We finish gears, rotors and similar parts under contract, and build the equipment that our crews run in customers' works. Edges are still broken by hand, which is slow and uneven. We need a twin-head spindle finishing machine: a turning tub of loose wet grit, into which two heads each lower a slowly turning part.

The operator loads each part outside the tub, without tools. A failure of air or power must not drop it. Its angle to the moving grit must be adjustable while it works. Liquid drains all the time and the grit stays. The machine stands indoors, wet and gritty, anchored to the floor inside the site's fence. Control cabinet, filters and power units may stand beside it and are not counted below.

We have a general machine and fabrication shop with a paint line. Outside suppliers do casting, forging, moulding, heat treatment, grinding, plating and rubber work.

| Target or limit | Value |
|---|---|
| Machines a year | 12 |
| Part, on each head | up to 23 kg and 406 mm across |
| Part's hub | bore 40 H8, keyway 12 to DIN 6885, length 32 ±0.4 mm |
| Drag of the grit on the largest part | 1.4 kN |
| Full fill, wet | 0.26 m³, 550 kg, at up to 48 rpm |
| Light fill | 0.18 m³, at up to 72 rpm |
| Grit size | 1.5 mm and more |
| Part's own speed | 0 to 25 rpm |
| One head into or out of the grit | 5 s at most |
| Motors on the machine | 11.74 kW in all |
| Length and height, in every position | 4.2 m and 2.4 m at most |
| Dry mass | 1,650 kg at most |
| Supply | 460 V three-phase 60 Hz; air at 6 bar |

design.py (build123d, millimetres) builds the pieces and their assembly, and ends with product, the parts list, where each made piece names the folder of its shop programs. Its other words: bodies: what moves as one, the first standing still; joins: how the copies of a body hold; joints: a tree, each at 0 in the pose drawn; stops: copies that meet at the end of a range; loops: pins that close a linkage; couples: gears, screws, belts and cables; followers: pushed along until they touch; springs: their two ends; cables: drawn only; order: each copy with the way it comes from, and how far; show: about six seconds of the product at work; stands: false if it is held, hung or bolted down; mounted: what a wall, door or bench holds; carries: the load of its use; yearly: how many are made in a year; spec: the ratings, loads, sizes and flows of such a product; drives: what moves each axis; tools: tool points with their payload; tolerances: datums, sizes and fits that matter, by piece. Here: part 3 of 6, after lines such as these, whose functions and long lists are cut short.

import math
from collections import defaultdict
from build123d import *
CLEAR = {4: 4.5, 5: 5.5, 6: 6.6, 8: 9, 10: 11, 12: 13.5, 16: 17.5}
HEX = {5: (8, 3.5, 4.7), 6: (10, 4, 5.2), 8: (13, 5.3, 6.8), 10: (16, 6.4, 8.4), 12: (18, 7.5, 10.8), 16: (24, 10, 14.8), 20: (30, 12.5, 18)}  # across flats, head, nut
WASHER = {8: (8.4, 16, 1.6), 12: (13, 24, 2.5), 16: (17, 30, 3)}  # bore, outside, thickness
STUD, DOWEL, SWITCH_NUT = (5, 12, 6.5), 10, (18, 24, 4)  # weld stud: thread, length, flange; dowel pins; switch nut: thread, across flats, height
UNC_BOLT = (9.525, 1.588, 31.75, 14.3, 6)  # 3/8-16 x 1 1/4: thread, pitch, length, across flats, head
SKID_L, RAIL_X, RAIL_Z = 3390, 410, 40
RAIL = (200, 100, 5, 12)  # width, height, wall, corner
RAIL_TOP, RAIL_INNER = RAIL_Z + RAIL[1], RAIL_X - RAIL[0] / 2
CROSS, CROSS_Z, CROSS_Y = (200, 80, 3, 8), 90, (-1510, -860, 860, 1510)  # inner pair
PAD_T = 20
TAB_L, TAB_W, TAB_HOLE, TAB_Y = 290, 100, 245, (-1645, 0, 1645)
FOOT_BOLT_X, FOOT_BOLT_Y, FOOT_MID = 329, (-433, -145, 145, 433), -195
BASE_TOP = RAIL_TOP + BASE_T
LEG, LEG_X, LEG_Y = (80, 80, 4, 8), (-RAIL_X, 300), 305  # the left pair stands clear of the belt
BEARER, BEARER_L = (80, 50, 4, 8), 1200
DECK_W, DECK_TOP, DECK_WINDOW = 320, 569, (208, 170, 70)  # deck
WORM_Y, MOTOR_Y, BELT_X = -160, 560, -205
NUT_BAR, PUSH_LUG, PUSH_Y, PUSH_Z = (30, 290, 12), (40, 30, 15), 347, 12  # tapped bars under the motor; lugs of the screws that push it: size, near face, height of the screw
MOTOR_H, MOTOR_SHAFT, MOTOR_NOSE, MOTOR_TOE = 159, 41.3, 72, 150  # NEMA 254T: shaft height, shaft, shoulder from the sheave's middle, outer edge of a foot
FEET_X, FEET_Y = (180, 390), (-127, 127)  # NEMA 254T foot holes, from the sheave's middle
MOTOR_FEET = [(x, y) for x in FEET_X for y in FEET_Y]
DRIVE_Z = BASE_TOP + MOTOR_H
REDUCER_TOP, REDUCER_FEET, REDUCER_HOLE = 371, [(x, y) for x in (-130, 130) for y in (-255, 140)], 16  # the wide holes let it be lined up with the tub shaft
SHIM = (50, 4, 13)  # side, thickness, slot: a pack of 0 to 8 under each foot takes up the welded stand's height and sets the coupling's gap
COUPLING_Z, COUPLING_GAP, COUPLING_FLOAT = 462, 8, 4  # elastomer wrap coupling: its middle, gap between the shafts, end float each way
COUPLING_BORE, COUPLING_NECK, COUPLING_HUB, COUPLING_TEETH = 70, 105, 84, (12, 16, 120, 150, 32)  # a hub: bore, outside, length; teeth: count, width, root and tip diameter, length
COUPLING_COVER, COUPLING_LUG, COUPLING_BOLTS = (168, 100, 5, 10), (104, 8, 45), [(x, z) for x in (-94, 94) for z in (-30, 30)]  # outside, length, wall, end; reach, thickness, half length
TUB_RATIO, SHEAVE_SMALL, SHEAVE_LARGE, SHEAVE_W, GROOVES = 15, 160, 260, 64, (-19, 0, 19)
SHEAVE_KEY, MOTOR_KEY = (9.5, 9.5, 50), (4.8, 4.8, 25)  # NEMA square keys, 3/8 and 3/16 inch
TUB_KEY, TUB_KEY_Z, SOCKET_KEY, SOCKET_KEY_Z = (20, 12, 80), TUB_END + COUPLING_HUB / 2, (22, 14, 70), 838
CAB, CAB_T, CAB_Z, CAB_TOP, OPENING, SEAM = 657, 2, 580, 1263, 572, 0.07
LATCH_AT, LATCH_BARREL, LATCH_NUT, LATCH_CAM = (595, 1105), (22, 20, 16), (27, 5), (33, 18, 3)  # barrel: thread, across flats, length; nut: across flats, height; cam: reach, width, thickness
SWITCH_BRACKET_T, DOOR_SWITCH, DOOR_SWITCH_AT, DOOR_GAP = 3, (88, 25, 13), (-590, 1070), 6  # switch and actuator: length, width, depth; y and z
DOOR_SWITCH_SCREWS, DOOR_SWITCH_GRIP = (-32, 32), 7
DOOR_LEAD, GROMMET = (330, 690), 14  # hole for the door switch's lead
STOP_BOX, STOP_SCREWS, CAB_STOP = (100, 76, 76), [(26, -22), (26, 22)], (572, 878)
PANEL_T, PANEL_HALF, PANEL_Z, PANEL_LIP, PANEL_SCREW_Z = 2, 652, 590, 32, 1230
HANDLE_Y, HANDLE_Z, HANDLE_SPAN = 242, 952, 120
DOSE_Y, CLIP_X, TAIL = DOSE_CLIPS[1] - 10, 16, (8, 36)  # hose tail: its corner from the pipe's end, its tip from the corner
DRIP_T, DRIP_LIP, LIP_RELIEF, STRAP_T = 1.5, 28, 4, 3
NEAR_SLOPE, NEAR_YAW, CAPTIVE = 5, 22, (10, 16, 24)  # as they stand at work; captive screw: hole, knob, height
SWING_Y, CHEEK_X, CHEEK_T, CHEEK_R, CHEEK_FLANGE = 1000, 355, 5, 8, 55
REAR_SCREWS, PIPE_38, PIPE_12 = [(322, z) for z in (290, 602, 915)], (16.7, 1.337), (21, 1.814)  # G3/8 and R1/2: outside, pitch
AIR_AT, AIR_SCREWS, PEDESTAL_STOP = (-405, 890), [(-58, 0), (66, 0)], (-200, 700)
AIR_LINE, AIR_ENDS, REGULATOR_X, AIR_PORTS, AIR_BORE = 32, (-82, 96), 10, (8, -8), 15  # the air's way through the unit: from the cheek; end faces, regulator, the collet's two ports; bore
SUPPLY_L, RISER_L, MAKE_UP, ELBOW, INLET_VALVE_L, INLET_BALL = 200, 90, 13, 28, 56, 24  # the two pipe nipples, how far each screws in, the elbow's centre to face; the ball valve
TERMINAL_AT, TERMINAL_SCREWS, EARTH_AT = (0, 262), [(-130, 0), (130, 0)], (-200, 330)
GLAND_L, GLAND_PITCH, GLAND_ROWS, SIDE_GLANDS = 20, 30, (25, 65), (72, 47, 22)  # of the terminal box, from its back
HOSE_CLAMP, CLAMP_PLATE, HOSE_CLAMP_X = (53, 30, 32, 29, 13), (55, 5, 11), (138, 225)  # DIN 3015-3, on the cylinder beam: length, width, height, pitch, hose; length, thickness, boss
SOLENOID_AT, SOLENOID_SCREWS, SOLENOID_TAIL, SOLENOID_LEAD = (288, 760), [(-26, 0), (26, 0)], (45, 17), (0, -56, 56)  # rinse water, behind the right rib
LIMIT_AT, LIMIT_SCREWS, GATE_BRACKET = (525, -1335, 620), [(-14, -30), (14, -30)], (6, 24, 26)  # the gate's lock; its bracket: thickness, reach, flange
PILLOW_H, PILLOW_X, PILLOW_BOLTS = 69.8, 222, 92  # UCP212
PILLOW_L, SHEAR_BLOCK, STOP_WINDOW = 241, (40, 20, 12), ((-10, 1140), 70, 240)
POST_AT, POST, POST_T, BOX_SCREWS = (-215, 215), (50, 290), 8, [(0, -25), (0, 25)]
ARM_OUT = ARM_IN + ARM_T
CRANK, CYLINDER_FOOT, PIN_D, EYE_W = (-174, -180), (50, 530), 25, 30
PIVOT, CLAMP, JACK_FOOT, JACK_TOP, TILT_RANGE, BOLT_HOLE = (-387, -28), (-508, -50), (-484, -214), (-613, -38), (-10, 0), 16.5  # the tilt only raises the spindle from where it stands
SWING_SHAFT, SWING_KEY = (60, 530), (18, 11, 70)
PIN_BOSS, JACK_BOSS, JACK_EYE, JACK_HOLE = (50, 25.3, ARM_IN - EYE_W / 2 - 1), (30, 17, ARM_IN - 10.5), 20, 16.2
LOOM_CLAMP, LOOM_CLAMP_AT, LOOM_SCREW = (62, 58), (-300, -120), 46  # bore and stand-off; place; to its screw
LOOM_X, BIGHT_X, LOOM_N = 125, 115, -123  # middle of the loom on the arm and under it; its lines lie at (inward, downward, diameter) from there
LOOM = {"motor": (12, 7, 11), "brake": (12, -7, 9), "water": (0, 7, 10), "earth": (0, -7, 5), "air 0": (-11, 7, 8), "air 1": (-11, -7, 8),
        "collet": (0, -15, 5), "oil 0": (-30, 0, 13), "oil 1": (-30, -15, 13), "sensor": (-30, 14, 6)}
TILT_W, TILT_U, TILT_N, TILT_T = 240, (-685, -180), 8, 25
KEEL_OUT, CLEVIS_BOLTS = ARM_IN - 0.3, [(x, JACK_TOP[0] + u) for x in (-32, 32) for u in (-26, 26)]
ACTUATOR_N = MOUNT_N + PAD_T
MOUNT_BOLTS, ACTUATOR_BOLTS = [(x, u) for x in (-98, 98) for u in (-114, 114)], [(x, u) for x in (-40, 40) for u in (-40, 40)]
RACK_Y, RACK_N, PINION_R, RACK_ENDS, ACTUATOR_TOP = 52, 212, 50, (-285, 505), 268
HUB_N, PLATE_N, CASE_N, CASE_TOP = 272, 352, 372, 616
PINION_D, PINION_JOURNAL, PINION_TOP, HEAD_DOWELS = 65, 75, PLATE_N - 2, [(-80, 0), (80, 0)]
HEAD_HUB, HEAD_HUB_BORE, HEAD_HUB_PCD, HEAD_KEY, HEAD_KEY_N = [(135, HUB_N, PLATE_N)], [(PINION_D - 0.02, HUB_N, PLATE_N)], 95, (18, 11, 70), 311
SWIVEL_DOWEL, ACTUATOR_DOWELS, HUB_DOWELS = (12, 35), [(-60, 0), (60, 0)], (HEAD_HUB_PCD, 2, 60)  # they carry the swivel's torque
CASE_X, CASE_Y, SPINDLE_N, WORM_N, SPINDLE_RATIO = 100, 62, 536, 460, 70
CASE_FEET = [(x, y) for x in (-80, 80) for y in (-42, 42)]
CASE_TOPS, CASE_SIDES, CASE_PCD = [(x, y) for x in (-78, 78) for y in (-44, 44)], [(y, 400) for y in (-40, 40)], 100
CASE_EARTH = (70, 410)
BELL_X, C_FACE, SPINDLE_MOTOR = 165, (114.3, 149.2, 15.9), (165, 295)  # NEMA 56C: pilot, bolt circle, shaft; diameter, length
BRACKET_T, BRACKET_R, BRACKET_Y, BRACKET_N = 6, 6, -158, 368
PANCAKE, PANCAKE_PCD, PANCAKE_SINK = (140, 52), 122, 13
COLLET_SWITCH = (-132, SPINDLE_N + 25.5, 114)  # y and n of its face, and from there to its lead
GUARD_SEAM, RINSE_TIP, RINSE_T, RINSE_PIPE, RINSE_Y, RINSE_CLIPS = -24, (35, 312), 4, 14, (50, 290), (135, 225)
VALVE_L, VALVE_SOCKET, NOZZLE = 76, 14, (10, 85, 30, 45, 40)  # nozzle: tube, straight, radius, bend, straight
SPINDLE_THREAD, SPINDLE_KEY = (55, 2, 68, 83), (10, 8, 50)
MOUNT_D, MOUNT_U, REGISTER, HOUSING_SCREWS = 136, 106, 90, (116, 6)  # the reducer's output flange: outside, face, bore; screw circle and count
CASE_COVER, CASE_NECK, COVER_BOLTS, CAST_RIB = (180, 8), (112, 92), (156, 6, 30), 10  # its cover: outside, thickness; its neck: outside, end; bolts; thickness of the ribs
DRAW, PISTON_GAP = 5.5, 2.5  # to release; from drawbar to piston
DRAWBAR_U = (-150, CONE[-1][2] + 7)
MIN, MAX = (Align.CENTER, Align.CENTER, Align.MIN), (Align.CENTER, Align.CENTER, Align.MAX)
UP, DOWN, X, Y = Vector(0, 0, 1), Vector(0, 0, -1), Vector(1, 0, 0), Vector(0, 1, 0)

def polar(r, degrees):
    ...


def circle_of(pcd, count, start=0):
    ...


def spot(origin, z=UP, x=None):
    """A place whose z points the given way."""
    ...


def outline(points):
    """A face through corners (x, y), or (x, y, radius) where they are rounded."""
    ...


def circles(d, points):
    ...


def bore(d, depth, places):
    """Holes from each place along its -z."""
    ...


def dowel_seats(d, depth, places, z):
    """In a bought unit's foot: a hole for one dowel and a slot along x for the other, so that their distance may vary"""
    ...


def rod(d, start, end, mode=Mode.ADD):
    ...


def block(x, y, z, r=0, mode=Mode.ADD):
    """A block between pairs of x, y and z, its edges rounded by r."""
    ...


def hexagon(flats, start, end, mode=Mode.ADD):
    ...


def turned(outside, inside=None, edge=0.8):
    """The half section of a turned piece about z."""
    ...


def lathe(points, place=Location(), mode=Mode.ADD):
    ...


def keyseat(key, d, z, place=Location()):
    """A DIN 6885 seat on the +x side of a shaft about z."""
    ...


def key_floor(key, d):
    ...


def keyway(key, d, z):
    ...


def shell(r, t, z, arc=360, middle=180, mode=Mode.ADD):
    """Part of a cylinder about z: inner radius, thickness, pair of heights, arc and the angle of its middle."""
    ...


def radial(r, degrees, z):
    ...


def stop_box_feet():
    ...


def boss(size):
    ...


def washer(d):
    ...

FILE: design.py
def make_loom_clamp():
    d, high = LOOM_CLAMP
    with BuildPart() as clamp:  # the loom runs along y
        block((-12, LOOM_SCREW + 8), (-12, 12), (0, 3))
        block((-6, 6), (-12, 12), (0, high))
        rod(d + 8, (0, -12, high), (0, 12, high))
        for inward, downward, line in LOOM.values():  # a way for each line through its split rubber insert
            bore(line, 24, [spot((LOOM_N - downward - LOOM_CLAMP_AT[1], 12, LOOM_X - inward - ARM_OUT), Y)])
        bore(CLEAR[8], 3, [(LOOM_SCREW, 0, 3)])
    return clamp.part


def make_clamp_plate():
    length, t, high = CLAMP_PLATE
    with BuildPart() as plate:
        Box(length, HOSE_CLAMP[1], t, align=MIN)
        rod(14, (0, 0, t), (0, 0, high))
        bore(8, high, [(0, 0, high)])
    return plate.part


def clamp_ways():
    return [(s * HOSE_CLAMP[3] / 2, CLAMP_PLATE[1] + HOSE_CLAMP[4]) for s in (-1, 1)]


def make_hose_clamp():
    (length, w, high, _, hose), (_, t, boss_top) = HOSE_CLAMP, CLAMP_PLATE
    with BuildPart() as clamp:  # the hoses run along y; its two halves and cover plate are drawn as one
        block((-length / 2, length / 2), (-w / 2, w / 2), (t, t + high))
        bore(hose, w, [spot((x, w / 2, z), Y) for x, z in clamp_ways()])
        rod(14.5, (0, 0, t), (0, 0, boss_top + 1), Mode.SUBTRACT)
        bore(CLEAR[8], high, [(0, 0, t + high)])
    return clamp.part


def barb(place):
    """A tail for a 6 mm hose, 20 long along z."""
    lathe([(0, 0), (3.2, 0), (3.2, 8), (3.8, 8), (3.2, 14), (3.8, 14), (3, 20), (0, 20)], place)


def make_hose_tail():
    corner, tip = TAIL
    with BuildPart() as tail:  # the pipe lies along +y, the hose along +x
        rod(RINSE_PIPE, (0, 0, 0), (0, -corner - 6, 0))
        rod(10, (0, -corner, 0), (tip - 20, -corner, 0))
        barb(spot((tip - 20, -corner, 0), X))
        rod(RINSE_PIPE - 3, (0, 0, 0), (0, -corner - 4, 0), Mode.SUBTRACT)
        rod(4.5, (0, -corner, 0), (tip, -corner, 0), Mode.SUBTRACT)
    return tail.part


def make_handle():
    half = HANDLE_SPAN / 2
    with BuildPart() as handle:
        with BuildSketch(Plane.XZ):
            add(outline([(-half - 12, 0), (half + 12, 0), (half + 12, 28), (half - 10, 52, 8), (10 - half, 52, 8), (-half - 12, 28)]))
            add(outline([(10 - half, 0), (half - 10, 0), (half - 10, 38, 14), (10 - half, 38, 14)]), mode=Mode.SUBTRACT)
        extrude(amount=12, both=True)
        with Locations(*[(x, 0, 53) for x in range(-36, 37, 12)]):  # finger ribs
            Box(4, 24, 6, mode=Mode.SUBTRACT)
        bore(8, 16, [spot((x, 0, 0), DOWN) for x in (-half, half)])
    return handle.part

# ================================================================ bought units: tub drive
def make_tub_motor():
    with BuildPart() as motor:  # shaft along x, the sheave's middle at the origin
        lathe([(0, MOTOR_NOSE), (60, MOTOR_NOSE), (135, 105), (135, 440), (155, 440), (155, 530, 25), (0, 530)], spot((0, 0, 0), X))
        with Locations(*[Rot(a, 0, 0) * Pos(272, 0, 142) for a in range(-120, 121, 15)]):
            Box(320, 5, 22)
        for s in (-1, 1):
            block((150, 420), sorted((s * 70, s * MOTOR_TOE)), (-MOTOR_H, 20 - MOTOR_H))
            block((215, 355), sorted((s * 70, s * 90)), (-MOTOR_H, -90))
        block((210, 340), (-60, 60), (125, 205), 6)  # conduit box
        bore(CLEAR[12], 20, [(x, y, 20 - MOTOR_H) for x, y in MOTOR_FEET])
        rod(45.1, (MOTOR_NOSE, 0, 0), (470, 0, 0), Mode.SUBTRACT)
        rod(151, (150, 0, 0), (400, 0, 0), Mode.SUBTRACT)
    return motor.part


def make_tub_motor_rotor():
    with BuildPart() as rotor:
        revolve(turned([(MOTOR_SHAFT, -32, MOTOR_NOSE - 2), (45, MOTOR_NOSE - 2, 155), (150, 155, 395), (45, 395, 465)]), Axis.Z)
        keyseat(SHEAVE_KEY, MOTOR_SHAFT, 0)
    return rotor.part


def make_tub_reducer():
    worm, sole = lambda x: (x, WORM_Y, DRIVE_Z), BASE_TOP + SHIM[1]
    with BuildPart() as case:
        block((-165, 165), (-285, 175), (sole, BASE_TOP + 25))
        lathe([(0, sole), (160, sole), (160, 362, 15), (90, REDUCER_TOP), (0, REDUCER_TOP)])
        block((-140, 140), (WORM_Y - 65, WORM_Y + 60), (BASE_TOP + 10, DRIVE_Z + 62), 12)
        rod(120, worm(-165), worm(160))
        bore(REDUCER_HOLE, 25, [(*p, BASE_TOP + 25) for p in REDUCER_FEET])
        rod(100.1, (0, 0, 180), (0, 0, REDUCER_TOP), Mode.SUBTRACT)
        rod(290, (0, 0, 215), (0, 0, 345), Mode.SUBTRACT)  # oil bath
        rod(45.1, worm(-165), worm(145), Mode.SUBTRACT)
        rod(80, worm(-100), worm(100), Mode.SUBTRACT)
    return case.part


SPINDLE_GRUB = radial(27.5, -90, -CASE_Y - 4.5)
STUB_END = COUPLING_Z - COUPLING_GAP / 2


def make_tub_worm_wheel():
    shoulder = STUB_END - COUPLING_HUB
    with BuildPart() as wheel:
        revolve(turned([(100, 185, DRIVE_Z - 25), (255.4, DRIVE_Z - 25, DRIVE_Z + 25), (100, DRIVE_Z + 25, shoulder), (COUPLING_BORE + 0.02, shoulder, STUB_END)]), Axis.Z)
        keyseat(TUB_KEY, COUPLING_BORE, STUB_END - COUPLING_HUB / 2)
    return wheel.part


def make_shim_pack():
    side, t, gap = SHIM
    with BuildPart() as pack:  # open toward -x, so that it slides in round its bolt
        with BuildSketch():
            RectangleRounded(side, side, 4)
            Circle(gap / 2, mode=Mode.SUBTRACT)
            Rectangle(side, gap, align=(Align.MAX, Align.CENTER), mode=Mode.SUBTRACT)
        extrude(amount=t)
    return pack.part


def make_coupling_hub():
    count, w, root, tip, length = COUPLING_TEETH
    with BuildPart() as hub:  # from the shaft's end
        revolve(turned([(root, 0, length), (COUPLING_NECK, length, COUPLING_HUB)], [(COUPLING_BORE, 0, COUPLING_HUB)]), Axis.Z)
        keyway(TUB_KEY, COUPLING_BORE, (0, COUPLING_HUB))
        with BuildSketch():
            with PolarLocations(root / 2 - 2, count):
                Rectangle((tip - root) / 2 + 2, w, align=(Align.MIN, Align.CENTER))
        extrude(amount=length)
    return hub.part


def make_coupling_insert():
    (count, w, root, tip, length), (d, high, wall, end) = COUPLING_TEETH, COUPLING_COVER
    reach = COUPLING_GAP / 2 + length + COUPLING_FLOAT
    with BuildPart() as insert:  # a split band with a block between each two teeth of both hubs, which slide along it
        shell(root / 2, (d - root) / 2 - wall, (-reach, reach))
        with PolarLocations(root / 2 - 2, count):
            Box((tip - root) / 2 + 2, w, 2 * reach, align=(Align.MIN, Align.CENTER, Align.CENTER), mode=Mode.SUBTRACT)
        block((0, d), (-0.5, 0.5), (-reach, reach), mode=Mode.SUBTRACT)
    return insert.part


def make_coupling_cover():
    (d, length, wall, end), (reach, t, half) = COUPLING_COVER, COUPLING_LUG
    with BuildPart() as cover:  # one half; bolted shut, it holds the insert down on the hubs
        shell(COUPLING_NECK / 2 + 1, (d - COUPLING_NECK) / 2 - 1, (-length / 2, length / 2), 180, 90)
        block((-reach, reach), (0, t), (-half, half))
        Cylinder(d / 2 - wall, length - 2 * end, mode=Mode.SUBTRACT)
        Cylinder(COUPLING_NECK / 2 + 1, length, mode=Mode.SUBTRACT)
        bore(CLEAR[8], t, [spot((x, t, z), Y) for x, z in COUPLING_BOLTS])
    return cover.part


def make_tub_worm():
    with BuildPart() as worm:
        revolve(turned([(MOTOR_SHAFT, -32, 36), (45, 36, 135), (64, 135, 275), (45, 275, 345)]), Axis.Z)
        keyseat(SHEAVE_KEY, MOTOR_SHAFT, 0)
    return worm.part


def vee(z, grow=0):
    """A B-section rib about the pitch line, as (rise, z)."""
    return [(4.2, z - 8.5), (-6.8 - grow, z - 4.5 + 0.364 * grow), (-6.8 - grow, z + 4.5 - 0.364 * grow), (4.2, z + 8.5)]


def sheave(pitch_d):
    r, half, seat = pitch_d / 2, SHEAVE_W / 2, MOTOR_SHAFT / 2 - 0.01
    with BuildPart() as wheel:
        rim = [(r + rise, z) for middle in GROOVES for rise, z in vee(middle, 4)]
        lathe([(seat, -half), (42, -half), (42, -8), (r - 20, -8), (r - 20, -half), (r + 4.2, -half), *rim, (r + 4.2, half), (seat, half)])
        keyway(SHEAVE_KEY, MOTOR_SHAFT, (-half, half))
        if r > 100:
            bore(36, SHEAVE_W, [(*p, half) for p in circle_of(160, 6, 30)])
    return wheel.part


def make_belt():
    span, r1, r2 = MOTOR_Y - WORM_Y, SHEAVE_LARGE / 2, SHEAVE_SMALL / 2
    lean = math.degrees(math.acos((r1 - r2) / span))
    a, b = polar(r1, lean), (span + polar(r2, lean)[0], polar(r2, lean)[1])
    with BuildPart() as belt:
        with BuildLine() as path:
            Line(a, b)
            ThreePointArc(b, (span + r2, 0), (b[0], -b[1]))
            Line((b[0], -b[1]), (a[0], -a[1]))
            ThreePointArc((a[0], -a[1]), (-r1, 0), a)
        ribs = [(rise + 0.05, z) for middle in GROOVES for rise, z in vee(middle)]
        section = Plane((*a, 0), x_dir=(*polar(1, lean), 0), z_dir=(*polar(1, lean - 90), 0)) * outline([*ribs, (6.2, ribs[-1][1]), (6.2, ribs[0][1])])
        sweep(section, path.wire())
    return belt.part


# ================================================================ bought units: swing
def make_pillow_block():
    with BuildPart() as housing:  # shaft along y
        with BuildSketch():
            RectangleRounded(PILLOW_L, 70, 21)
            circles(20, [(s * PILLOW_BOLTS, 0) for s in (-1, 1)])
        extrude(amount=25)
        with BuildSketch(Plane.XZ):
            with Locations((0, PILLOW_H)):
                Circle(68.2)
            add(outline([(-72, 12), (72, 12), (68.2, PILLOW_H), (-68.2, PILLOW_H)]))
        extrude(amount=22.5, both=True)
        rod(7, (0, 0, 130), (0, 0, 148))  # grease nipple
        rod(75.7, (0, -40, PILLOW_H), (0, 40, PILLOW_H), Mode.SUBTRACT)
        for s in (-1, 1):
            rod(104, (0, s * 13.5, PILLOW_H), (0, s * 23, PILLOW_H), Mode.SUBTRACT)
    return housing.part


GRUBS = [Pos(0, -31, PILLOW_H) * Rot(0, a, 0) * Pos(0, 0, 38) for a in (0, 120)]


def make_pillow_ring():
    with BuildPart() as ring:
        rod(75.6, (0, -39.7, PILLOW_H), (0, 25.4, PILLOW_H))
        rod(SWING_SHAFT[0], (0, -40, PILLOW_H), (0, 26, PILLOW_H), Mode.SUBTRACT)
        bore(8, 10, GRUBS)
    return ring.part


def eye(x, way, d, w, hole):
    rod(d, (x, -w / 2, 0), (x, w / 2, 0))
    block(sorted((x, x + way * 0.62 * d)), (-w / 2, w / 2), (-0.36 * d, 0.36 * d))
    rod(hole, (x, -w / 2, 0), (x, w / 2, 0), Mode.SUBTRACT)


CYLINDER_CLOSED, CYLINDER_STROKE, CYLINDER_PORTS = 505, 300, (70, 391)
VALVE_PORTS, VALVE_TOP, TRANSDUCER = (65, 105), 74, (75, -62, 0)


def make_cylinder_barrel():
    with BuildPart() as barrel:
        rod(60, (29, 0, 0), (464, 0, 0))
        for x in CYLINDER_PORTS:
            rod(24, (x, 0, 0), (x, 0, 40))
        block((45, 125), (-25, 25), (34, VALVE_TOP), 2)  # a counterbalance valve for each side, since the arm goes over centre
        rod(12, (120, 0, 46), (CYLINDER_PORTS[1], 0, 46))  # steel pipe from there to the rod side
        block((CYLINDER_PORTS[1] - 14, CYLINDER_PORTS[1] + 10), (-10, 10), (38, 56), 2)
        rod(16, (TRANSDUCER[0], 0, 0), TRANSDUCER)  # socket of the position transducer
        rod(50, (51, 0, 0), (391, 0, 0), Mode.SUBTRACT)
        rod(30.1, (391, 0, 0), (464, 0, 0), Mode.SUBTRACT)
        eye(0, 1, 50, EYE_W, PIN_D + 0.1)
    return barrel.part


def make_cylinder_rod():
    with BuildPart() as piston:
        rod(49.9, (51, 0, 0), (91, 0, 0))
        rod(30, (91, 0, 0), (CYLINDER_CLOSED - 27, 0, 0))
        eye(CYLINDER_CLOSED, -1, 50, EYE_W, PIN_D + 0.1)
    return piston.part


JACK_L = math.dist(JACK_FOOT, JACK_TOP)


def make_jack_body():
    with BuildPart() as body:
        hexagon(36, (38, 0, 0), (130, 0, 0))
        rod(24, (22, 0, 0), (38, 0, 0))
        rod(24.1, (46, 0, 0), (130, 0, 0), Mode.SUBTRACT)
        eye(0, 1, 38, JACK_EYE, JACK_HOLE)
    return body.part


def make_jack_rod():
    with BuildPart() as piece:
        rod(24, (85, 0, 0), (JACK_L - 45, 0, 0))
        block((JACK_L - 50, JACK_L - 22), (-16, 16), (-16, 16), 2)
        eye(JACK_L, -1, 38, JACK_EYE, JACK_HOLE)
    return piece.part


def make_clevis():
    rise = TILT_N - JACK_TOP[1]
    with BuildPart() as clevis:  # pin along x at the origin
        block((-42, 42), (-36, 36), (rise - 10, rise))
        for s in (-1, 1):
            extrude(Plane.YZ.offset(s * 16.3 - 6) * outline([(-17, rise - 10), (-17, -17, 16), (17, -17, 16), (17, rise - 10)]), 12)
        rod(JACK_HOLE, (-30, 0, 0), (30, 0, 0), Mode.SUBTRACT)
        bore(CLEAR[8], 10, [(x, u - JACK_TOP[0], rise) for x, u in CLEVIS_BOLTS])
    return clevis.part


def proximity_switch(length):
    with BuildPart() as switch:  # senses at the origin
        rod(18, (0, 0, 0), (0, 0, length))
        rod(12, (0, 0, length), (0, 0, length + 22))
    return switch.part


def make_collet_switch():
    with BuildPart() as switch:  # with its angled plug, whose lead leaves along x
        rod(18, (0, 0, 0), (0, 0, 100))
        rod(14, (0, 0, 100), (0, 0, COLLET_SWITCH[2]))
        block((-8, 14), (-7.5, 7.5), (COLLET_SWITCH[2] - 7.5, COLLET_SWITCH[2] + 7.5), 4)
        rod(10, (0, 0, COLLET_SWITCH[2]), (30, 0, COLLET_SWITCH[2]))
    return switch.part


# ================================================================ bought units: head
def make_rotary_actuator():
    rack = lambda x, y=0, n=0: (x, RACK_Y + y, RACK_N + n)
    with BuildPart() as case:
        lathe([(0, ACTUATOR_N), (74, ACTUATOR_N), (74, ACTUATOR_TOP, 8), (0, ACTUATOR_TOP)])
        block((-85, 85), (RACK_Y - 42, RACK_Y + 42), (RACK_N - 42, RACK_N + 42), 6)
        rod(58, rack(RACK_ENDS[0] + 5), rack(RACK_ENDS[1] - 5))
        for x, s in zip(RACK_ENDS, (1, -1)):
            rod(92, rack(-s * 84), rack(-s * 97))  # flange of the barrel
            block(sorted((x, x + s * 36)), (RACK_Y - 38, RACK_Y + 38), (RACK_N - 38, RACK_N + 38), 2)
            for y, n in circle_of(80, 4, 45):  # tie rods and their nuts
                rod(11, rack(x, y, n), rack(-s * 80, y, n))
                hexagon(17, rack(x, y, n), rack(x - s * 12, y, n))
            block(sorted((x + s * 7, x + s * 29)), (RACK_Y - 11, RACK_Y + 11), (RACK_N + 37, RACK_N + 66), 3)  # port elbow
            rod(19, rack(x + s * 28, 0, 55), rack(x + s * 85, 0, 55))
        rod(50, rack(RACK_ENDS[0] + 30), rack(RACK_ENDS[1] - 30), Mode.SUBTRACT)
        rod(PINION_JOURNAL + 0.1, (0, 0, ACTUATOR_N + 6), (0, 0, ACTUATOR_TOP), Mode.SUBTRACT)
        rod(2 * PINION_R + 4, (0, 0, RACK_N - 27), (0, 0, RACK_N + 27), Mode.SUBTRACT)
        dowel_seats(SWIVEL_DOWEL[0], 18, ACTUATOR_DOWELS, ACTUATOR_N)
        bore(22, 16, [spot(rack(RACK_ENDS[1]), X)])
        bore(12, 20, [spot((*p, ACTUATOR_N), DOWN) for p in ACTUATOR_BOLTS])
    return case.part


def make_actuator_pinion():
    with BuildPart() as pinion:
        revolve(turned([(PINION_JOURNAL, ACTUATOR_N + 7, RACK_N - 25), (2 * PINION_R - 4, RACK_N - 25, RACK_N + 25), (PINION_JOURNAL, RACK_N + 25, HUB_N), (PINION_D, HUB_N, PINION_TOP)]), Axis.Z)
        for side in (0, 180):
            keyseat(HEAD_KEY, PINION_D, HEAD_KEY_N, Rot(0, 0, side))
        bore(12, 28, [(0, 0, PINION_TOP)])
    return pinion.part


def make_actuator_rack():
    with BuildPart() as rack:
        revolve(turned([(49.9, -180, -150), (44, -150, 150), (49.9, 150, 180)]), Axis.Z)
        block((-25, PINION_R - 1 - RACK_Y), (-25, 25), (-150, 150), mode=Mode.SUBTRACT)  # its teeth are not drawn
    return rack.part


def make_position_sensor():
    with BuildPart() as sensor:
        lathe([(0, -15), (11, -15), (11, 0), (0, 0)])
        hexagon(44, (0, 0, 0), (0, 0, 16))
        lathe([(0, 16), (22, 16), (22, 88, 3), (7, 88), (7, 102), (0, 102)])
    return sensor.part


def make_sensor_connector():
    with BuildPart() as connector:  # in the sensor's frame
        lathe([(0, 102), (10, 102), (10, 120), (8.5, 120), (8.5, 140), (5, 150), (0, 150)])
    return connector.part


def cast_ribs(section, angles, place=Location()):
    for angle in angles:
        extrude(place * Rot(0, 0, angle) * (Plane.XZ * outline(section)), CAST_RIB / 2, both=True)


def make_spindle_reducer():
    worm = lambda x: (x, 0, WORM_N)
    with BuildPart() as case:
        block((-CASE_X, CASE_X), (-CASE_Y, CASE_Y), (CASE_N, CASE_TOP), 6)
        lathe([(0, CASE_X - 1), (58, CASE_X - 1), (58, BELL_X - 14, 3), (82.5, BELL_X - 14), (82.5, BELL_X), (C_FACE[0] / 2, BELL_X), (C_FACE[0] / 2, BELL_X - 4), (0, BELL_X - 4)], spot(worm(0), X))
        cast_ribs([(50, CASE_X - 1), (60, CASE_X - 1), (81, BELL_X - 13), (50, BELL_X - 13)], range(0, 360, 90), spot(worm(0), X))
        rod(54.1, (0, -CASE_Y, SPINDLE_N), (0, CASE_Y, SPINDLE_N), Mode.SUBTRACT)
        rod(132, (0, -30, SPINDLE_N), (0, 30, SPINDLE_N), Mode.SUBTRACT)  # oil bath
        rod(30.1, worm(-88), worm(BELL_X), Mode.SUBTRACT)
        rod(48, worm(-50), worm(50), Mode.SUBTRACT)
        bore(CLEAR[10], 14, [spot((BELL_X, y, WORM_N + n), X) for y, n in circle_of(C_FACE[1], 4, 45)])
        dowel_seats(DOWEL, 14, HEAD_DOWELS, CASE_N)
        for d, places in reducer_taps():
            bore(d, 18, places)
    return case.part


def make_reducer_flange():
    (cover, t), (neck, neck_end), bolts = CASE_COVER, CASE_NECK, circle_of(*COVER_BOLTS)
    face, top = CASE_Y + t, SPINDLE_N - CASE_TOP + 2
    with BuildPart() as mount:  # along the spindle, with -y up; the reducer's maker fits it to either face
        lathe([(REGISTER / 2, CASE_Y), (cover / 2, CASE_Y), (cover / 2, face, 3), (neck / 2, face, 4), (neck / 2, neck_end, 3), (MOUNT_D / 2, neck_end), (MOUNT_D / 2, MOUNT_U, 1), (REGISTER / 2, MOUNT_U)])
        cast_ribs([(REGISTER / 2 + 2, face - 1), (cover / 2 - 6, face - 1), (MOUNT_D / 2 - 1, neck_end + 1), (REGISTER / 2 + 2, neck_end + 1)], range(0, 360, 60))
        block((-cover, cover), (-cover, top), (CASE_Y, MOUNT_U), mode=Mode.SUBTRACT)  # flat under the guard
        for x, y in (p for p in bolts if p[1] > top + CAST_RIB):
            hexagon(HEX[8][0], (x, y, face), (x, y, face + HEX[8][1]))
        bore(8, 20, [(*p, MOUNT_U) for p in circle_of(*HOUSING_SCREWS)])
    return mount.part


def case_earth(side):
    return spot((CASE_EARTH[0], side * CASE_Y, CASE_EARTH[1]), side * Y)


def reducer_taps():
    faces = [spot((x, s * CASE_Y, SPINDLE_N + n), s * Y) for s in (-1, 1) for x, n in circle_of(CASE_PCD, 4, 45)]
    return [(10, [spot((*p, CASE_N), DOWN) for p in CASE_FEET]), (5, [case_earth(s) for s in (-1, 1)]),
            (8, faces + [spot((*p, CASE_TOP)) for p in CASE_TOPS] + [spot((-CASE_X, y, n), -X) for y, n in CASE_SIDES])]


def make_spindle_worm_wheel():
    rear, front = -CASE_Y - 9.5, CASE_Y + 3
    with BuildPart() as wheel:
        revolve(turned([(54, rear, -16), (116, -16, 16), (54, 16, front)], [(35, rear, front)], 0.5), Axis.Z)
        keyway(SPINDLE_KEY, 35, (rear, front))
        bore(6, 12, [SPINDLE_GRUB])
    return wheel.part


def make_spindle_worm():
    with BuildPart() as worm:
        revolve(turned([(30, -86, -49.95), (35, -49.95, 49.95), (30, 49.95, BELL_X - 6)]), Axis.Z)
        bore(C_FACE[2] + 0.02, 50, [(0, 0, BELL_X - 6)])
        keyway(MOTOR_KEY, C_FACE[2], (BELL_X - 56, BELL_X - 6))
    return worm.part


MOTOR_GLANDS, MOTOR_PLATES = (105, 250), [((14, 60), 34, 60), ((172, 264), 40, 62)]  # rating plates of motor and brake: along it, arc, middle


def make_spindle_motor():
    r, length = SPINDLE_MOTOR[0] / 2, SPINDLE_MOTOR[1]
    with BuildPart() as motor:  # its C face on z = 0; the brake fills the far half
        lathe([(0, -3), (C_FACE[0] / 2, -3), (C_FACE[0] / 2, 0), (r, 0), (r, 108), (r + 3, 108), (r + 3, 124), (r, 124), (r, length - 18), (r + 2, length - 18), (r + 2, length, 6), (0, length)])
        shell(28, 42, (length - 5, length), mode=Mode.SUBTRACT)
        shell(48, 3, (length - 5, length))
        with PolarLocations(49, 8):
            with Locations((0, 0, length)):
                Box(44, 4, 5, align=MAX)
        shell(r - 1, 5, (14, 76), 70, 0)  # terminal cover
        for z, arc, middle in MOTOR_PLATES:
            shell(r - 1, 1.8, z, arc, middle)
        rod(20, (*polar(r - 2, 215), 92), (*polar(r + 6, 215), 92))  # drain plug
        for z in MOTOR_GLANDS:  # conduit elbows
            rod(24, (r - 4, 0, z), (r + 20, 0, z))
            block((r + 16, r + 42), (-13, 13), (z - 13, z + 13), 6)
            rod(22, (r + 29, 0, z), (r + 29, 0, z - 30))
        rod(20.1, (0, 0, -3), (0, 0, 265), Mode.SUBTRACT)
        rod(81, (0, 0, 30), (0, 0, 150), Mode.SUBTRACT)
        rod(122, (0, 0, 213), (0, 0, 227), Mode.SUBTRACT)
        bore(UNC_BOLT[0], 20, [spot((*p, 0), DOWN) for p in circle_of(C_FACE[1], 4, 45)])
    return motor.part


def make_spindle_motor_rotor():
    with BuildPart() as rotor:  # with the brake disc
        revolve(turned([(C_FACE[2], -52, -4), (20, -4, 32), (80, 32, 148), (20, 148, 215), (120, 215, 225), (20, 225, 262)], edge=0.5), Axis.Z)
        keyseat(MOTOR_KEY, C_FACE[2], -32)
    return rotor.part


def make_release_cylinder():
    d, high = PANCAKE
    with BuildPart() as body:  # its rod leaves along -z
        lathe([(0, 0), (d / 2, 0), (d / 2, 12), (d / 2 - 1, 12), (d / 2 - 1, high - 14), (d / 2, high - 14), (d / 2, high, 1), (0, high)])
        for z in (12, high - 12):  # push-in fittings
            hexagon(14, (d / 2 - 3, 0, z), (d / 2 + 16, 0, z))
        rod(102, (0, 0, 13), (0, 0, 38), Mode.SUBTRACT)
        rod(25.1, (0, 0, 0), (0, 0, 14), Mode.SUBTRACT)
        bore(CLEAR[6], high, [(*p, high) for p in circle_of(PANCAKE_PCD, 4, 45)])
        bore(11, PANCAKE_SINK, [(*p, high) for p in circle_of(PANCAKE_PCD, 4, 45)])
        bore(6, 4, [(*p, high) for p in circle_of(PANCAKE_PCD, 4, 65)])
    return body.part


def make_release_piston():
    with BuildPart() as piston:
        revolve(turned([(25, BRACKET_Y - DRAWBAR_U[0] + PISTON_GAP, 23), (101.9, 23, 38)]), Axis.Z)
    return piston.part


def make_rinse_valve():
    with BuildPart() as valve:  # along y, with a compression nut at its far end
        rod(15, (0, 0, 0), (0, VALVE_L, 0))
        hexagon(21, (0, VALVE_L - 26, 0), (0, VALVE_L, 0))
        block((-11, 11), (22, 46), (-7, 12), 2)
        rod(10, (0, 34, 0), (0, 34, 26))
        rod(7, (0, 0, 0), (0, VALVE_L, 0), Mode.SUBTRACT)
        rod(RINSE_PIPE, (0, 0, 0), (0, VALVE_SOCKET, 0), Mode.SUBTRACT)
        rod(NOZZLE[0], (0, VALVE_L - VALVE_SOCKET, 0), (0, VALVE_L, 0), Mode.SUBTRACT)
    return valve.part


def make_valve_lever():
    with BuildPart() as lever:
        block((-8, 30), (27, 41), (26, 29))
        block((24, 80), (25, 43), (24, 33), 3)
    return lever.part


# ================================================================ bought units: controls and couplings
def screw_heads(d, places):
    """Slotted heads of a bought unit's own screws."""
    with Locations(*places):
        Cylinder(d / 2, 0.3 * d, align=MIN)
    with Locations(*[at * Pos(0, 0, 0.3 * d) for at in places]):
        Box(d, 0.16 * d, 0.15 * d, align=MAX, mode=Mode.SUBTRACT)


def stop_lid_screws():
    deep, w, h = STOP_BOX
    screw_heads(7, [Pos(s * (w / 2 - 9), t * (h / 2 - 9), deep) for s in (-1, 1) for t in (-1, 1)])


def make_stop_box():
    deep, w, h = STOP_BOX
    with BuildPart() as box:  # back on z = 0, with a lug at top and bottom
        block((-w / 2, w / 2), (-h / 2, h / 2), (0, deep - 14), 4)
        block((-w / 2 - 1, w / 2 + 1), (-h / 2 - 1, h / 2 + 1), (deep - 20, deep), 4)
        block((-12, 12), (-h / 2 - 16, h / 2 + 16), (0, 3))
        rod(22, (22, h / 2 - 1, 45), (22, h / 2 + 24, 45))  # cable gland
        bore(CLEAR[5], 3, [(*p, 3) for p in stop_box_feet()])
        bore(22, 20, [(0, 0, deep)])
        stop_lid_screws()
    return box.part


def make_side_stop_box():
    deep, w, h = STOP_BOX
    with BuildPart() as box:  # screwed on by its side
        block((-w / 2, w / 2), (-h / 2, h / 2), (0, deep - 14), 4)
        block((-w / 2 + 1, w / 2 - 1), (-h / 2 - 1, h / 2 + 1), (deep - 20, deep), 4)
        rod(22, (0, 1 - h / 2, 55), (0, -h / 2 - 24, 55))  # cable gland
        bore(CLEAR[5], w, [spot((w / 2, y, z), X) for z, y in STOP_SCREWS])
        bore(22, 20, [(0, 0, deep)])
        stop_lid_screws()
    return box.part


def make_stop_legend():
    with BuildPart() as legend:
        with BuildSketch():
            RectangleRounded(44, 50, 4)
            Circle(11, mode=Mode.SUBTRACT)
        extrude(amount=2)
    return legend.part


def make_stop_button():
    with BuildPart() as button:
        lathe([(0, -20), (11, -20), (11, 2), (14.5, 2), (14.5, 14), (10, 14), (10, 20), (20, 22), (20, 36, 6), (0, 42)])
    return button.part


def make_air_unit():
    (first, last), z = AIR_ENDS, AIR_LINE
    with BuildPart() as unit:  # back on z = 0, air runs along x
        for ends in ((first, -40), (-38, 42), (44, last)):  # dump valve, filter-regulator, collet valve
            block(ends, (-26, 26), (0, 56), 3)
        block((first + 5, last - 5), (-22, 22), (4, 52))
        rod(20, (-58, -24, z), (-58, -108, z))  # silencer, and its vents
        bore(3.5, 3, [Pos(-58, y, z) * Rot(0, a, 0) * Pos(0, 0, 10.5) for y in range(-96, -50, 12) for a in range(-120, 121, 60)])
        bore(5, 6, [spot((first, 0, z + s * 17), -X) for s in (-1, 1)])  # joining screws in the end face
        for x in (-24, 34):  # gauges, their glass sunk in a bezel
            rod(12, (x, -2, 54), (x, -2, 60))
            lathe([(0, 58), (20, 58, 2), (20, 74), (21, 74), (21, 80), (18.5, 80), (18.5, 78.5), (0, 78.5)], Pos(x, -2, 0))
        for y in AIR_PORTS:  # push-in fittings
            hexagon(13, (last - 1, y, z), (last + 16, y, z))
        rod(PIPE_12[0], (first, 0, z), (first + MAKE_UP + 3, 0, z), Mode.SUBTRACT)
        rod(AIR_BORE, (first, 0, z), (last - 10, 0, z), Mode.SUBTRACT)
        rod(6, (last - 20, AIR_PORTS[0], z), (last + 16, AIR_PORTS[0], z), Mode.SUBTRACT)
        bore(6, 12, [spot((*p, 0), DOWN) for p in AIR_SCREWS])
    return unit.part


def make_dump_valve_head():
    with BuildPart() as head:  # in the air unit's frame
        block((-78, -42), (26, 72), (10, 52), 2)
        screw_heads(5, [spot((x, 72, 46), Y) for x in (-71, -49)])
    return head.part


def make_dump_valve_coil():
    with BuildPart() as coil_and_plug:  # in the air unit's frame
        block((-70, -42), (72, 102), (12, 40), 3)
        hexagon(12, (-55, 101, 26), (-55, 107, 26))
        block((-102, -68), (73, 101), (12, 40), 3)
        hexagon(15, (-90, 100, 26), (-90, 116, 26))
    return coil_and_plug.part


def make_lockout_slide():
    with BuildPart() as slide:  # in the air unit's frame
        block((-90, -78), (46, 56), (14, 44), 2)
        bore(6, 10, [spot((-85, 56, 21), Y)])  # for a padlock
    return slide.part


def make_air_unit_bowl():
    with BuildPart() as bowl:
        lathe([(0, 26), (21, 26), (21, 142, 8), (8, 142), (8, 165), (0, 165)], spot((REGULATOR_X, 0, AIR_LINE), -Y))
        block((REGULATOR_X - 6, REGULATOR_X + 6), (-136, -56), (50, 60), 3)  # sight glass
        screw_heads(6, [Pos(REGULATOR_X, y, 60) for y in (-129, -63)])
    return bowl.part


def make_air_unit_knob():
    with BuildPart() as knob:
        lathe([(0, 26), (14, 26), (14, 38), (17, 38), (17, 84, 4), (0, 84)], spot((REGULATOR_X, 0, AIR_LINE), Y))
        bore(5, 38, [spot((REGULATOR_X + x, 84, AIR_LINE + z), Y) for x, z in circle_of(36, 12)])  # flutes
    return knob.part


def make_pressure_switch():
    with BuildPart() as switch:  # in the air unit's frame
        lathe([(0, 26), (8, 26), (8, 34), (13, 34), (13, 64), (16, 64), (16, 68), (15, 68), (16, 102, 3), (0, 102)], spot((66, 0, AIR_LINE), Y))
        rod(12, (66, 94, AIR_LINE), (96, 94, AIR_LINE))  # cable sleeve
    return switch.part


def pipe_nipple(length):
    return boss((PIPE_12[0], AIR_BORE, length))


def make_pipe_elbow():
    with BuildPart() as elbow:  # its sockets look along x and y
        with BuildLine() as path:
            FilletPolyline((ELBOW, 0), (0, 0), (0, ELBOW), radius=16)
        for d, mode in ((29, Mode.ADD), (AIR_BORE, Mode.SUBTRACT)):
            with BuildSketch(Plane.YZ.offset(ELBOW)):
                Circle(d / 2)
            sweep(path=path.wire(), mode=mode)
        for way in (X, Y):
            lathe([(11, ELBOW - 7), (17, ELBOW - 7, 2.5), (17, ELBOW, 2.5), (11, ELBOW)], spot((0, 0, 0), way))  # bead
            rod(PIPE_12[0], way * (ELBOW - MAKE_UP - 2), way * ELBOW, Mode.SUBTRACT)
    return elbow.part


def make_inlet_valve():
    length, middle = INLET_VALVE_L, INLET_VALVE_L / 2
    with BuildPart() as valve:  # along z, its stem along x; drawn open
        hexagon(26, (0, 0, 0), (0, 0, length))
        lathe([(0, 13), (16.5, 13, 4), (16.5, length - 13, 2), (0, length - 13)])
        rod(16, (0, 0, middle), (22, 0, middle))
        bore(10.1, 22, [spot((22, 0, middle), X)])
        with Locations((0, 0, middle)):  # the ball's seat
            Sphere(INLET_BALL / 2 + 0.05, mode=Mode.SUBTRACT)
        rod(AIR_BORE, (0, 0, 0), (0, 0, length), Mode.SUBTRACT)
        bore(PIPE_12[0], MAKE_UP + 2, [spot((0, 0, 0), DOWN), spot((0, 0, length))])
    return valve.part


def make_inlet_lever():
    middle = INLET_VALVE_L / 2
    with BuildPart() as lever:  # in the valve's frame
        extrude(Plane.XZ * outline([(22, middle + 9), (25, middle + 9), (25, middle - 8), (38, middle - 20), (35, middle - 21), (22, middle - 10)]), 8, both=True)
        with Locations((0, 0, middle)):  # ball
            Sphere(INLET_BALL / 2)
        rod(AIR_BORE, (0, 0, 0), (0, 0, 2 * middle), Mode.SUBTRACT)
        rod(10, (9, 0, middle), (22, 0, middle))  # stem, and its nut
        hexagon(11, (25, 0, middle), (30, 0, middle))
        with Locations(Pos(36, 0, middle - 18) * Rot(0, -18, 0)):  # its sleeve
            block((-3.5, 3.5), (-9, 9), (-66, 0), 2.5)
    return lever.part


def make_quick_plug():
    with BuildPart() as plug_in:  # ISO 6150 B; its thread along -z
        rod(PIPE_12[0], (0, 0, -MAKE_UP), (0, 0, 4))
        hexagon(22, (0, 0, 4), (0, 0, 14))
        lathe([(0, 14), (9, 14), (9, 20), (6, 22), (6, 28), (4.5, 29), (4.5, 32), (6, 33), (6, 36), (4.5, 37), (4.5, 43), (0, 43)])
        rod(6, (0, 0, -MAKE_UP), (0, 0, 43), Mode.SUBTRACT)
    return plug_in.part


def make_rinse_solenoid():
    (tip, rise), (x, y, z) = SOLENOID_TAIL, SOLENOID_LEAD
    with BuildPart() as valve:  # its bracket on z = 0; the water runs along -y
        block((-34, 34), (-14, 14), (0, 3))
        block((-16, 16), (20 - tip, tip - 20), (3, 32), 2)
        for s in (-1, 1):
            barb(spot((0, s * (tip - 20), rise), s * Y))
        block((-16, 16), (-18, 18), (31, 74), 3)  # coil, and its plug
        block((x - 14, x + 14), (y + 10, -17), (z - 14, z + 14), 2)
        hexagon(14, (x, y + 11, z), (x, y, z))
        rod(4.5, (0, -tip, rise), (0, tip, rise), Mode.SUBTRACT)
        bore(CLEAR[5], 3, [(*p, 3) for p in SOLENOID_SCREWS])
    return valve.part


def make_terminal_box():
    with BuildPart() as box:
        block((-115, 115), (-75, 75), (0, 90), 6)
        block((-145, 145), (-15, 15), (0, 3))
        for deep in GLAND_ROWS:
            for k in range(-3, 4):
                hexagon(22, (k * GLAND_PITCH, 74, deep), (k * GLAND_PITCH, 75 + GLAND_L, deep))
        for deep in SIDE_GLANDS:
            for s in (-1, 1):
                rod(22, (s * 114, -35, deep), (s * (115 + GLAND_L), -35, deep))
        block((-112, 112), (-72, 72), (3, 87), mode=Mode.SUBTRACT)
        block((-95, 95), (-22, 22), (3, 45))  # terminal strip
        bore(CLEAR[6], 3, [(*p, 3) for p in TERMINAL_SCREWS])
    return box.part


def make_sensor_box():
    with BuildPart() as box:  # back on z = 0
        block((-55, 55), (-45, 45), (0, 70), 5)
        bore(26, 1.5, [spot((20, 18, 70)), spot((-20, 18, 70)), spot((55, 18, 35), X), spot((-55, 18, 35), -X)])  # knock-outs
        bore(6, 12, [spot((*p, 0), DOWN) for p in BOX_SCREWS])
    return box.part


def make_sensor_box_lid():
    with BuildPart() as lid:
        block((-57, 57), (45, 55), (0, 72), 3)
    return lid.part


def make_latch():
    d, flats, length = LATCH_BARREL
    with BuildPart() as latch:  # its back on z = 0
        rod(d, (0, 0, 0), (0, 0, -length))
        block((-flats / 2, flats / 2), (-d, d), (-length, 0), mode=Mode.INTERSECT)
        extrude(outline([(-14, -14, 10), (14, -14, 10), (14, 44, 6), (-14, 44, 6)]), 10)
        block((-9, 9), (14, 40), (6, 10), mode=Mode.SUBTRACT)  # finger recess
        rod(12.1, (0, 0, -length), (0, 0, 10), Mode.SUBTRACT)
    return latch.part


def make_latch_lever():
    end = -LATCH_BARREL[2] - LATCH_CAM[2]
    with BuildPart() as lever:  # in the latch's frame
        rod(12, (0, 0, -LATCH_BARREL[2]), (0, 0, 10))
        block((-4, 4), (-4, 4), (end, -LATCH_BARREL[2]))
        lathe([(0, 10), (10, 10), (10, 21, 3), (0, 21)])
        extrude(Plane.YZ * outline([(0, 12), (38, 24, 2), (36, 30, 2), (0, 20)]), 7, both=True)
        bore(6, 13, [spot((0, 0, end), DOWN)])
    return lever.part

def make_latch_cam():
    (reach, w, t), back, face = LATCH_CAM, -LATCH_BARREL[2], -PANEL_T - CAB_T
    with BuildPart() as cam:  # cranked; its nose is bevelled and draws the panel shut
        extrude(Plane.XZ * outline([(-10, back), (17, back), (21, face), (reach, face), (reach, face - t), (23, face - t), (19, back - t), (-10, back - t)]), w / 2, both=True)
        chamfer(cam.faces().sort_by(Axis.Z)[-1].edges().filter_by(Axis.X), 1.5)
        block((-4, 4), (-4, 4), (back - t, back), mode=Mode.SUBTRACT)
    return cam.part


def make_door_actuator():
    length, w, deep = DOOR_SWITCH
    with BuildPart() as body:  # long along x, its back on z = 0
        block((-length / 2, length / 2), (-w / 2, w / 2), (0, deep), 1)
        mouths = [(x, 0, deep) for x in DOOR_SWITCH_SCREWS]
        bore(CLEAR[5], deep, mouths)
        bore(14, deep - DOOR_SWITCH_GRIP, mouths)
    return body.part


def make_door_switch():
    with BuildPart() as switch:  # the actuator's body, with a cable sleeve
        add(make_door_actuator())
        rod(9, (2 - DOOR_SWITCH[0] / 2, 0, DOOR_SWITCH[2] / 2), (-12 - DOOR_SWITCH[0] / 2, 0, DOOR_SWITCH[2] / 2))
    return switch.part


def make_captive_screw():
    ferrule, knob, high = (CAPTIVE[0] + 0.05) / 2, *CAPTIVE[1:]
    with BuildPart() as screw:  # its spring holds the M6 screw back inside the knob until it is pushed in
        lathe([(3.2, -STRAP_T + 0.2), (ferrule, -STRAP_T + 0.2), (ferrule, 0), (knob / 2 - 1, 0), (knob / 2 - 1, 9), (knob / 2, 9), (knob / 2, high, 1.5), (0, high), (0, -2), (3, -2), (3, 0), (3.2, 0)])
    return screw.part


def make_grommet():
    r = GROMMET / 2
    with BuildPart() as grommet:  # the wall lies under z = 0
        lathe([(3, 2), (r + 2, 2), (r + 2, 0), (r, 0), (r, -CAB_T), (r + 0.8, -CAB_T), (r - 1, -CAB_T - 3), (3, -CAB_T - 3)])
    return grommet.part


def make_plug_hood():
    middle, top, rim, mouth = -52, -20, 38, 50
    with BuildPart() as hood:  # size 6B, side entry: the cable enters at the origin, along -z, and the mouth looks along x
        for x, long, wide, r in ((top, 40, 28, 9), (top + 7, 52, 38, 8), (rim, 59, 42, 5)):
            with BuildSketch(Plane((x, 0, middle), x_dir=UP, z_dir=X)):
                RectangleRounded(long, wide, r)
        loft(ruled=True)
        for x, long, wide, r, high, mode in ((rim, 61, 44, 5, mouth - rim, Mode.ADD), (mouth - 3, 55, 38, 3, 3, Mode.SUBTRACT),  # rim, and the insert in it
                                             (mouth - 3, 38, 33, 6, 15, Mode.ADD), (mouth + 2, 33, 28, 4, 10, Mode.SUBTRACT)):
            with BuildSketch(Plane((x, 0, middle), x_dir=UP, z_dir=X)):
                RectangleRounded(long, wide, r)
            extrude(amount=high, mode=mode)
        for y, z in [(y, z) for y in (-8, 0, 8) for z in (-10, 0, 10)]:  # contacts
            rod(2.5, (mouth + 1, y, middle + z), (mouth + 10, y, middle + z))
        screw_heads(5.5, [spot((mouth - 3, y, middle + z), X) for y in (-13.5, 13.5) for z in (-23, 23)])
        rod(5, (mouth - 7, 0, middle - 36), (mouth - 7, 0, middle + 36))  # locking pins
        lathe([(0, -30), (13, -30), (13, -22), (9, -22), (9, -6), (10.5, -6), (10.5, 0, 3), (0, 0)])  # boss and cable gland
        for z in (-22, -13):
            hexagon(23, (0, 0, z), (0, 0, z + 7))
    return hood.part


def make_twist_plug():
    with BuildPart() as plug:  # the cable enters at the origin, along -z
        lathe([(0, 0), (16, 0, 3), (24, -6, 3), (24, -16), (22.5, -16), (24, -58), (24.5, -58), (24.5, -66, 2), (0, -66)])
        bore(7, 8, [spot((x, 25, -9), Y) for x in (-11, 11)])  # screws of the cord grip
        bore(5, 3, [spot((*p, -66), DOWN) for p in circle_of(38, 3, 30)])
        for k in range(4):
            shell(11, 1.8, (-86, -66), 42, 90 * k)  # curved blades
    return plug.part


def make_sensor_plug():
    with BuildPart() as plug:
        lathe([(0, 0), (5, 0), (8, -14), (8, -38), (9.5, -38), (9.5, -54), (0, -54)])
    return plug.part


def make_hose_coupler():
    with BuildPart() as coupler:  # the hose enters at the origin, along -z
        lathe([(2, 0), (7, 0), (7, -22), (11, -22), (11, -58), (5, -58), (5, -30), (2, -30)])
    return coupler.part


def make_hose_elbow():
    with BuildPart() as elbow:  # the hose enters at the origin, along -z
        lathe([(0, 0), (11, 0), (11, -46), (8, -52), (0, -52)])
        with BuildLine(Plane.XZ) as path:
            FilletPolyline((0, -50), (0, -88), (22, -88), radius=15)
        with BuildSketch(Plane.XY.offset(-50)):
            Circle(5)
        sweep(path=path.wire())
        hexagon(18, (20, 0, -88), (36, 0, -88))
        rod(12, (27, 0, -88), (36, 0, -88), Mode.SUBTRACT)
    return elbow.part


def make_gate_lock():
    with BuildPart() as switch:  # its tongue, for the gate, is drawn locked in it
        hexagon(22, (0, 0, 0), (0, 0, -24))
        block((-20, 20), (-19, 19), (-150, -22), 4)
        block((-16, 16), (-22, -18), (-104, -36), 1.5)  # cover
        screw_heads(6, [spot((x, -22, z), -Y) for x, z in ((0, -42), (-10, -97), (10, -97))])
        bore(CLEAR[5], 38, [spot((x, -19, z), -Y) for x, z in LIMIT_SCREWS])
        rod(12, (0, -18, -128), (0, -30, -128))  # escape button, inside the fence
        rod(28, (0, -30, -128), (0, -38, -128))
        block((-8, 8), (17, 40), (-97, -93))  # tongue, and its foot
        block((-18, 18), (40, 44), (-120, -86))
        bore(CLEAR[5], 4, [spot((x, 44, -112), Y) for x in (-11, 11)])
    return switch.part


# ================================================================ where each copy stands, and the order in which it comes
places, bodies, fasteners = defaultdict(list), defaultdict(list), {}
joins, joints, stops, loops, couples, followers, springs, drives, tools, cables = ([] for _ in range(10))
FASTENERS = {"Bolt": "ISO4017", "Thread lock bolt": "ISO4017", "Cap screw": "ISO4762", "Button screw": "ISO7380", "Sunk screw": "ISO10642", "Set screw": "ISO4026",
             "Nut": "ISO4032", "Thin nut": "ISO4035", "Locking nut": "ISO7040", "Washer": "ISO7089", "Rod": "ROD", "Clinch nut": "CLINCH", "Clinch stud": "STUD", "Dowel": "ISO2338"}
HERE, HALF_TURN, UPRIGHT, OVER = Location(), Rot(0, 0, 180), Rot(90, 0, 0), Rot(180, 0, 0)


def point(frame, *p):
    return [round(v, 3) for v in (frame * Pos(*p)).position]


def heading(frame, way):
    return tuple(round(v, 6) for v in (frame * Pos(Vector(way).normalized())).position - frame.position)


class Bench:
    """Steps of assembly, with the body that the pieces join and the frame in which they are placed."""

    def __init__(self, body, frame=HERE, steps=None):
        self.body, self.frame, self.steps = body, frame, [] if steps is None else steps

    def on(self, body=None, frame=None):
        return Bench(body or self.body, frame or self.frame, self.steps)

    def aside(self, body=None, frame=None):
        return Bench(body or self.body, frame or self.frame)

    def copy(self, piece, at):
        places[piece].append(self.frame * at)
        bodies[self.body].append(f"{piece}-{len(places[piece])}")
        return bodies[self.body][-1]

    def move(self, copies, way, travel, **how):
        if isinstance(way, list):
            how["path"] = [[round(v * Vector(leg).length, 2) for v in heading(self.frame, leg)] for leg in way]
        elif not how:
            how = {"from": heading(self.frame, way), "travel": travel}
        self.steps.append({"put": copies, **how})

    def put(self, piece, at=HERE, way=UP, travel=300, **ties):
        """One copy; weld=, press= and so on name what it is joined to."""
        copy = self.copy(piece, at)
        self.move([copy], way, travel, **({"in_place": ties.pop("in_place")} if "in_place" in ties else {}))
        joins.extend([copy, other, kind] for kind, others in ties.items() for other in ([others] if isinstance(others, str) else others))
        return copy

    def also(self, piece, at=HERE):
        """Another part of the bought unit that was put last."""
        self.steps[-1]["put"].append(self.copy(piece, at))
        return self.steps[-1]["put"][-1]

    def fasten(self, piece, spots, travel=None, then=()):
        """Screws, nuts or washers, each along its own axis; then: further moves out of a tight place."""
        kind, size = piece.rsplit(" ", 1)
        fasteners[piece] = {"bought": f"{FASTENERS[kind]} {size}"}
        ways, travel = defaultdict(list), travel or int(size.partition("x")[2] or 25) + 2
        for at in spots:
            ways[heading(at, UP)].append(self.copy(piece, at))
        for way, copies in ways.items():
            self.move(copies, [Vector(way) * travel, *then] if then else Vector(way) * travel, abs(travel))
        return [copy for copies in ways.values() for copy in copies]

    def seat(self, piece, spots, travel=20, **tie):
        """Clinch nuts, studs or dowels, each joined to the same piece."""
        (kind, other), = tie.items()
        joins.extend([copy, other, kind] for copy in self.fasten(piece, spots, travel))

    def through(self, piece, spots, grip, washer=False, then=()):
        """Screws with a nut behind what they clamp."""
        size = piece.rsplit(" ", 1)[1]
        self.bolt(size, spots) if washer else self.fasten(piece, spots)
        self.fasten(f"Nut {size.partition('x')[0]}", [at * Pos(0, 0, -grip) * OVER for at in spots], 25 if then else 12, then)

    def bolt(self, size, spots, then=()):
        """Hexagon bolts on washers."""
        d = int(size[1:].partition("x")[0])
        self.fasten(f"Washer M{d}", spots, then=then)
        return self.fasten(f"Bolt {size}", [at * Pos(0, 0, WASHER[d][2]) for at in spots], then=then)

    def key(self, key, d, z, shaft=HERE):
        at = shaft * spot((key_floor(key, d), 0, z), X, UP)
        return self.put("Key {}x{}x{}".format(*key), at, heading(shaft, X), 30)

    def take(self, name, group, way=UP, travel=300):
        self.steps.append({"group": name, "steps": group.steps})
        self.move([f"@{name}"], way, travel)


def joint(name, kind, on, moves, frame, axis, at=(0, 0, 0), **more):
    joints.append({"name": name, "type": kind, "on": on, "moves": moves, "at": point(frame, *at), "axis": heading(frame, axis), **more})


def across(x, p=(0, 0), sign=1):
    """A place at (x, y, z) whose z points along x."""
    return spot((x, *p), sign * X)


def toward(start, end):
    """A place at start (y, z) whose x points at end."""
    y, z = end[0] - start[0], end[1] - start[1]
    return spot((0, *start), (0, z, -y), Vector(0, y, z).normalized())


machine = Bench("frame")
ENDS = {"near": (HERE, 1, 0), "far": (HALF_TURN, -1, 3)}  # turn of the station, hand of its head, swing as it stands


def build_skid():
    skid = machine
    rails = [skid.put("Rail", Pos(s * RAIL_X, 0, RAIL_Z + RAIL[1] / 2)) for s in (1, -1)]
    for y in CROSS_Y:
        skid.put("Cross member", Pos(0, y, CROSS_Z), weld=rails)
    for rail, s, side in zip(rails, (1, -1), (HERE, HALF_TURN)):
        for y in TAB_Y:
            tab = side * Pos(RAIL_INNER, y, RAIL_Z - PAD_T)
            skid.put("Foot tab", tab, s * X, weld=rail)
            skid.put("Levelling bolt", tab * Pos(TAB_HOLE, 0, PAD_T - RAIL_Z), travel=160)
            skid.fasten("Nut M20", [tab * Pos(TAB_HOLE, 0, PAD_T)], 60)
        for y in (-1, 1):
            skid.put("Mounting strip", side * Pos(RAIL_INNER, y * (SWING_Y - FOOT_MID), RAIL_TOP), weld=rail)
    base = skid.put("Base plate", Pos(0, 0, RAIL_TOP), weld=rails)
    skid.put("Motor plate", Pos(0, 0, RAIL_TOP), weld=rails)
    for x in FEET_X:
        skid.put("Push lug", Pos(BELT_X + x, PUSH_Y + PUSH_LUG[2], BASE_TOP) * UPRIGHT, weld=base)
    bearers = []
    for y in (-LEG_Y, LEG_Y):
        legs = [skid.put("Leg", Pos(x, y, BASE_TOP), weld=base) for x in LEG_X]
        bearers.append(skid.put("Bearer", Pos(0, y, DECK_TOP - BEARER[1] / 2), weld=legs))
    skid.put("Deck", Pos(0, 0, DECK_TOP - PAD_T), weld=bearers)
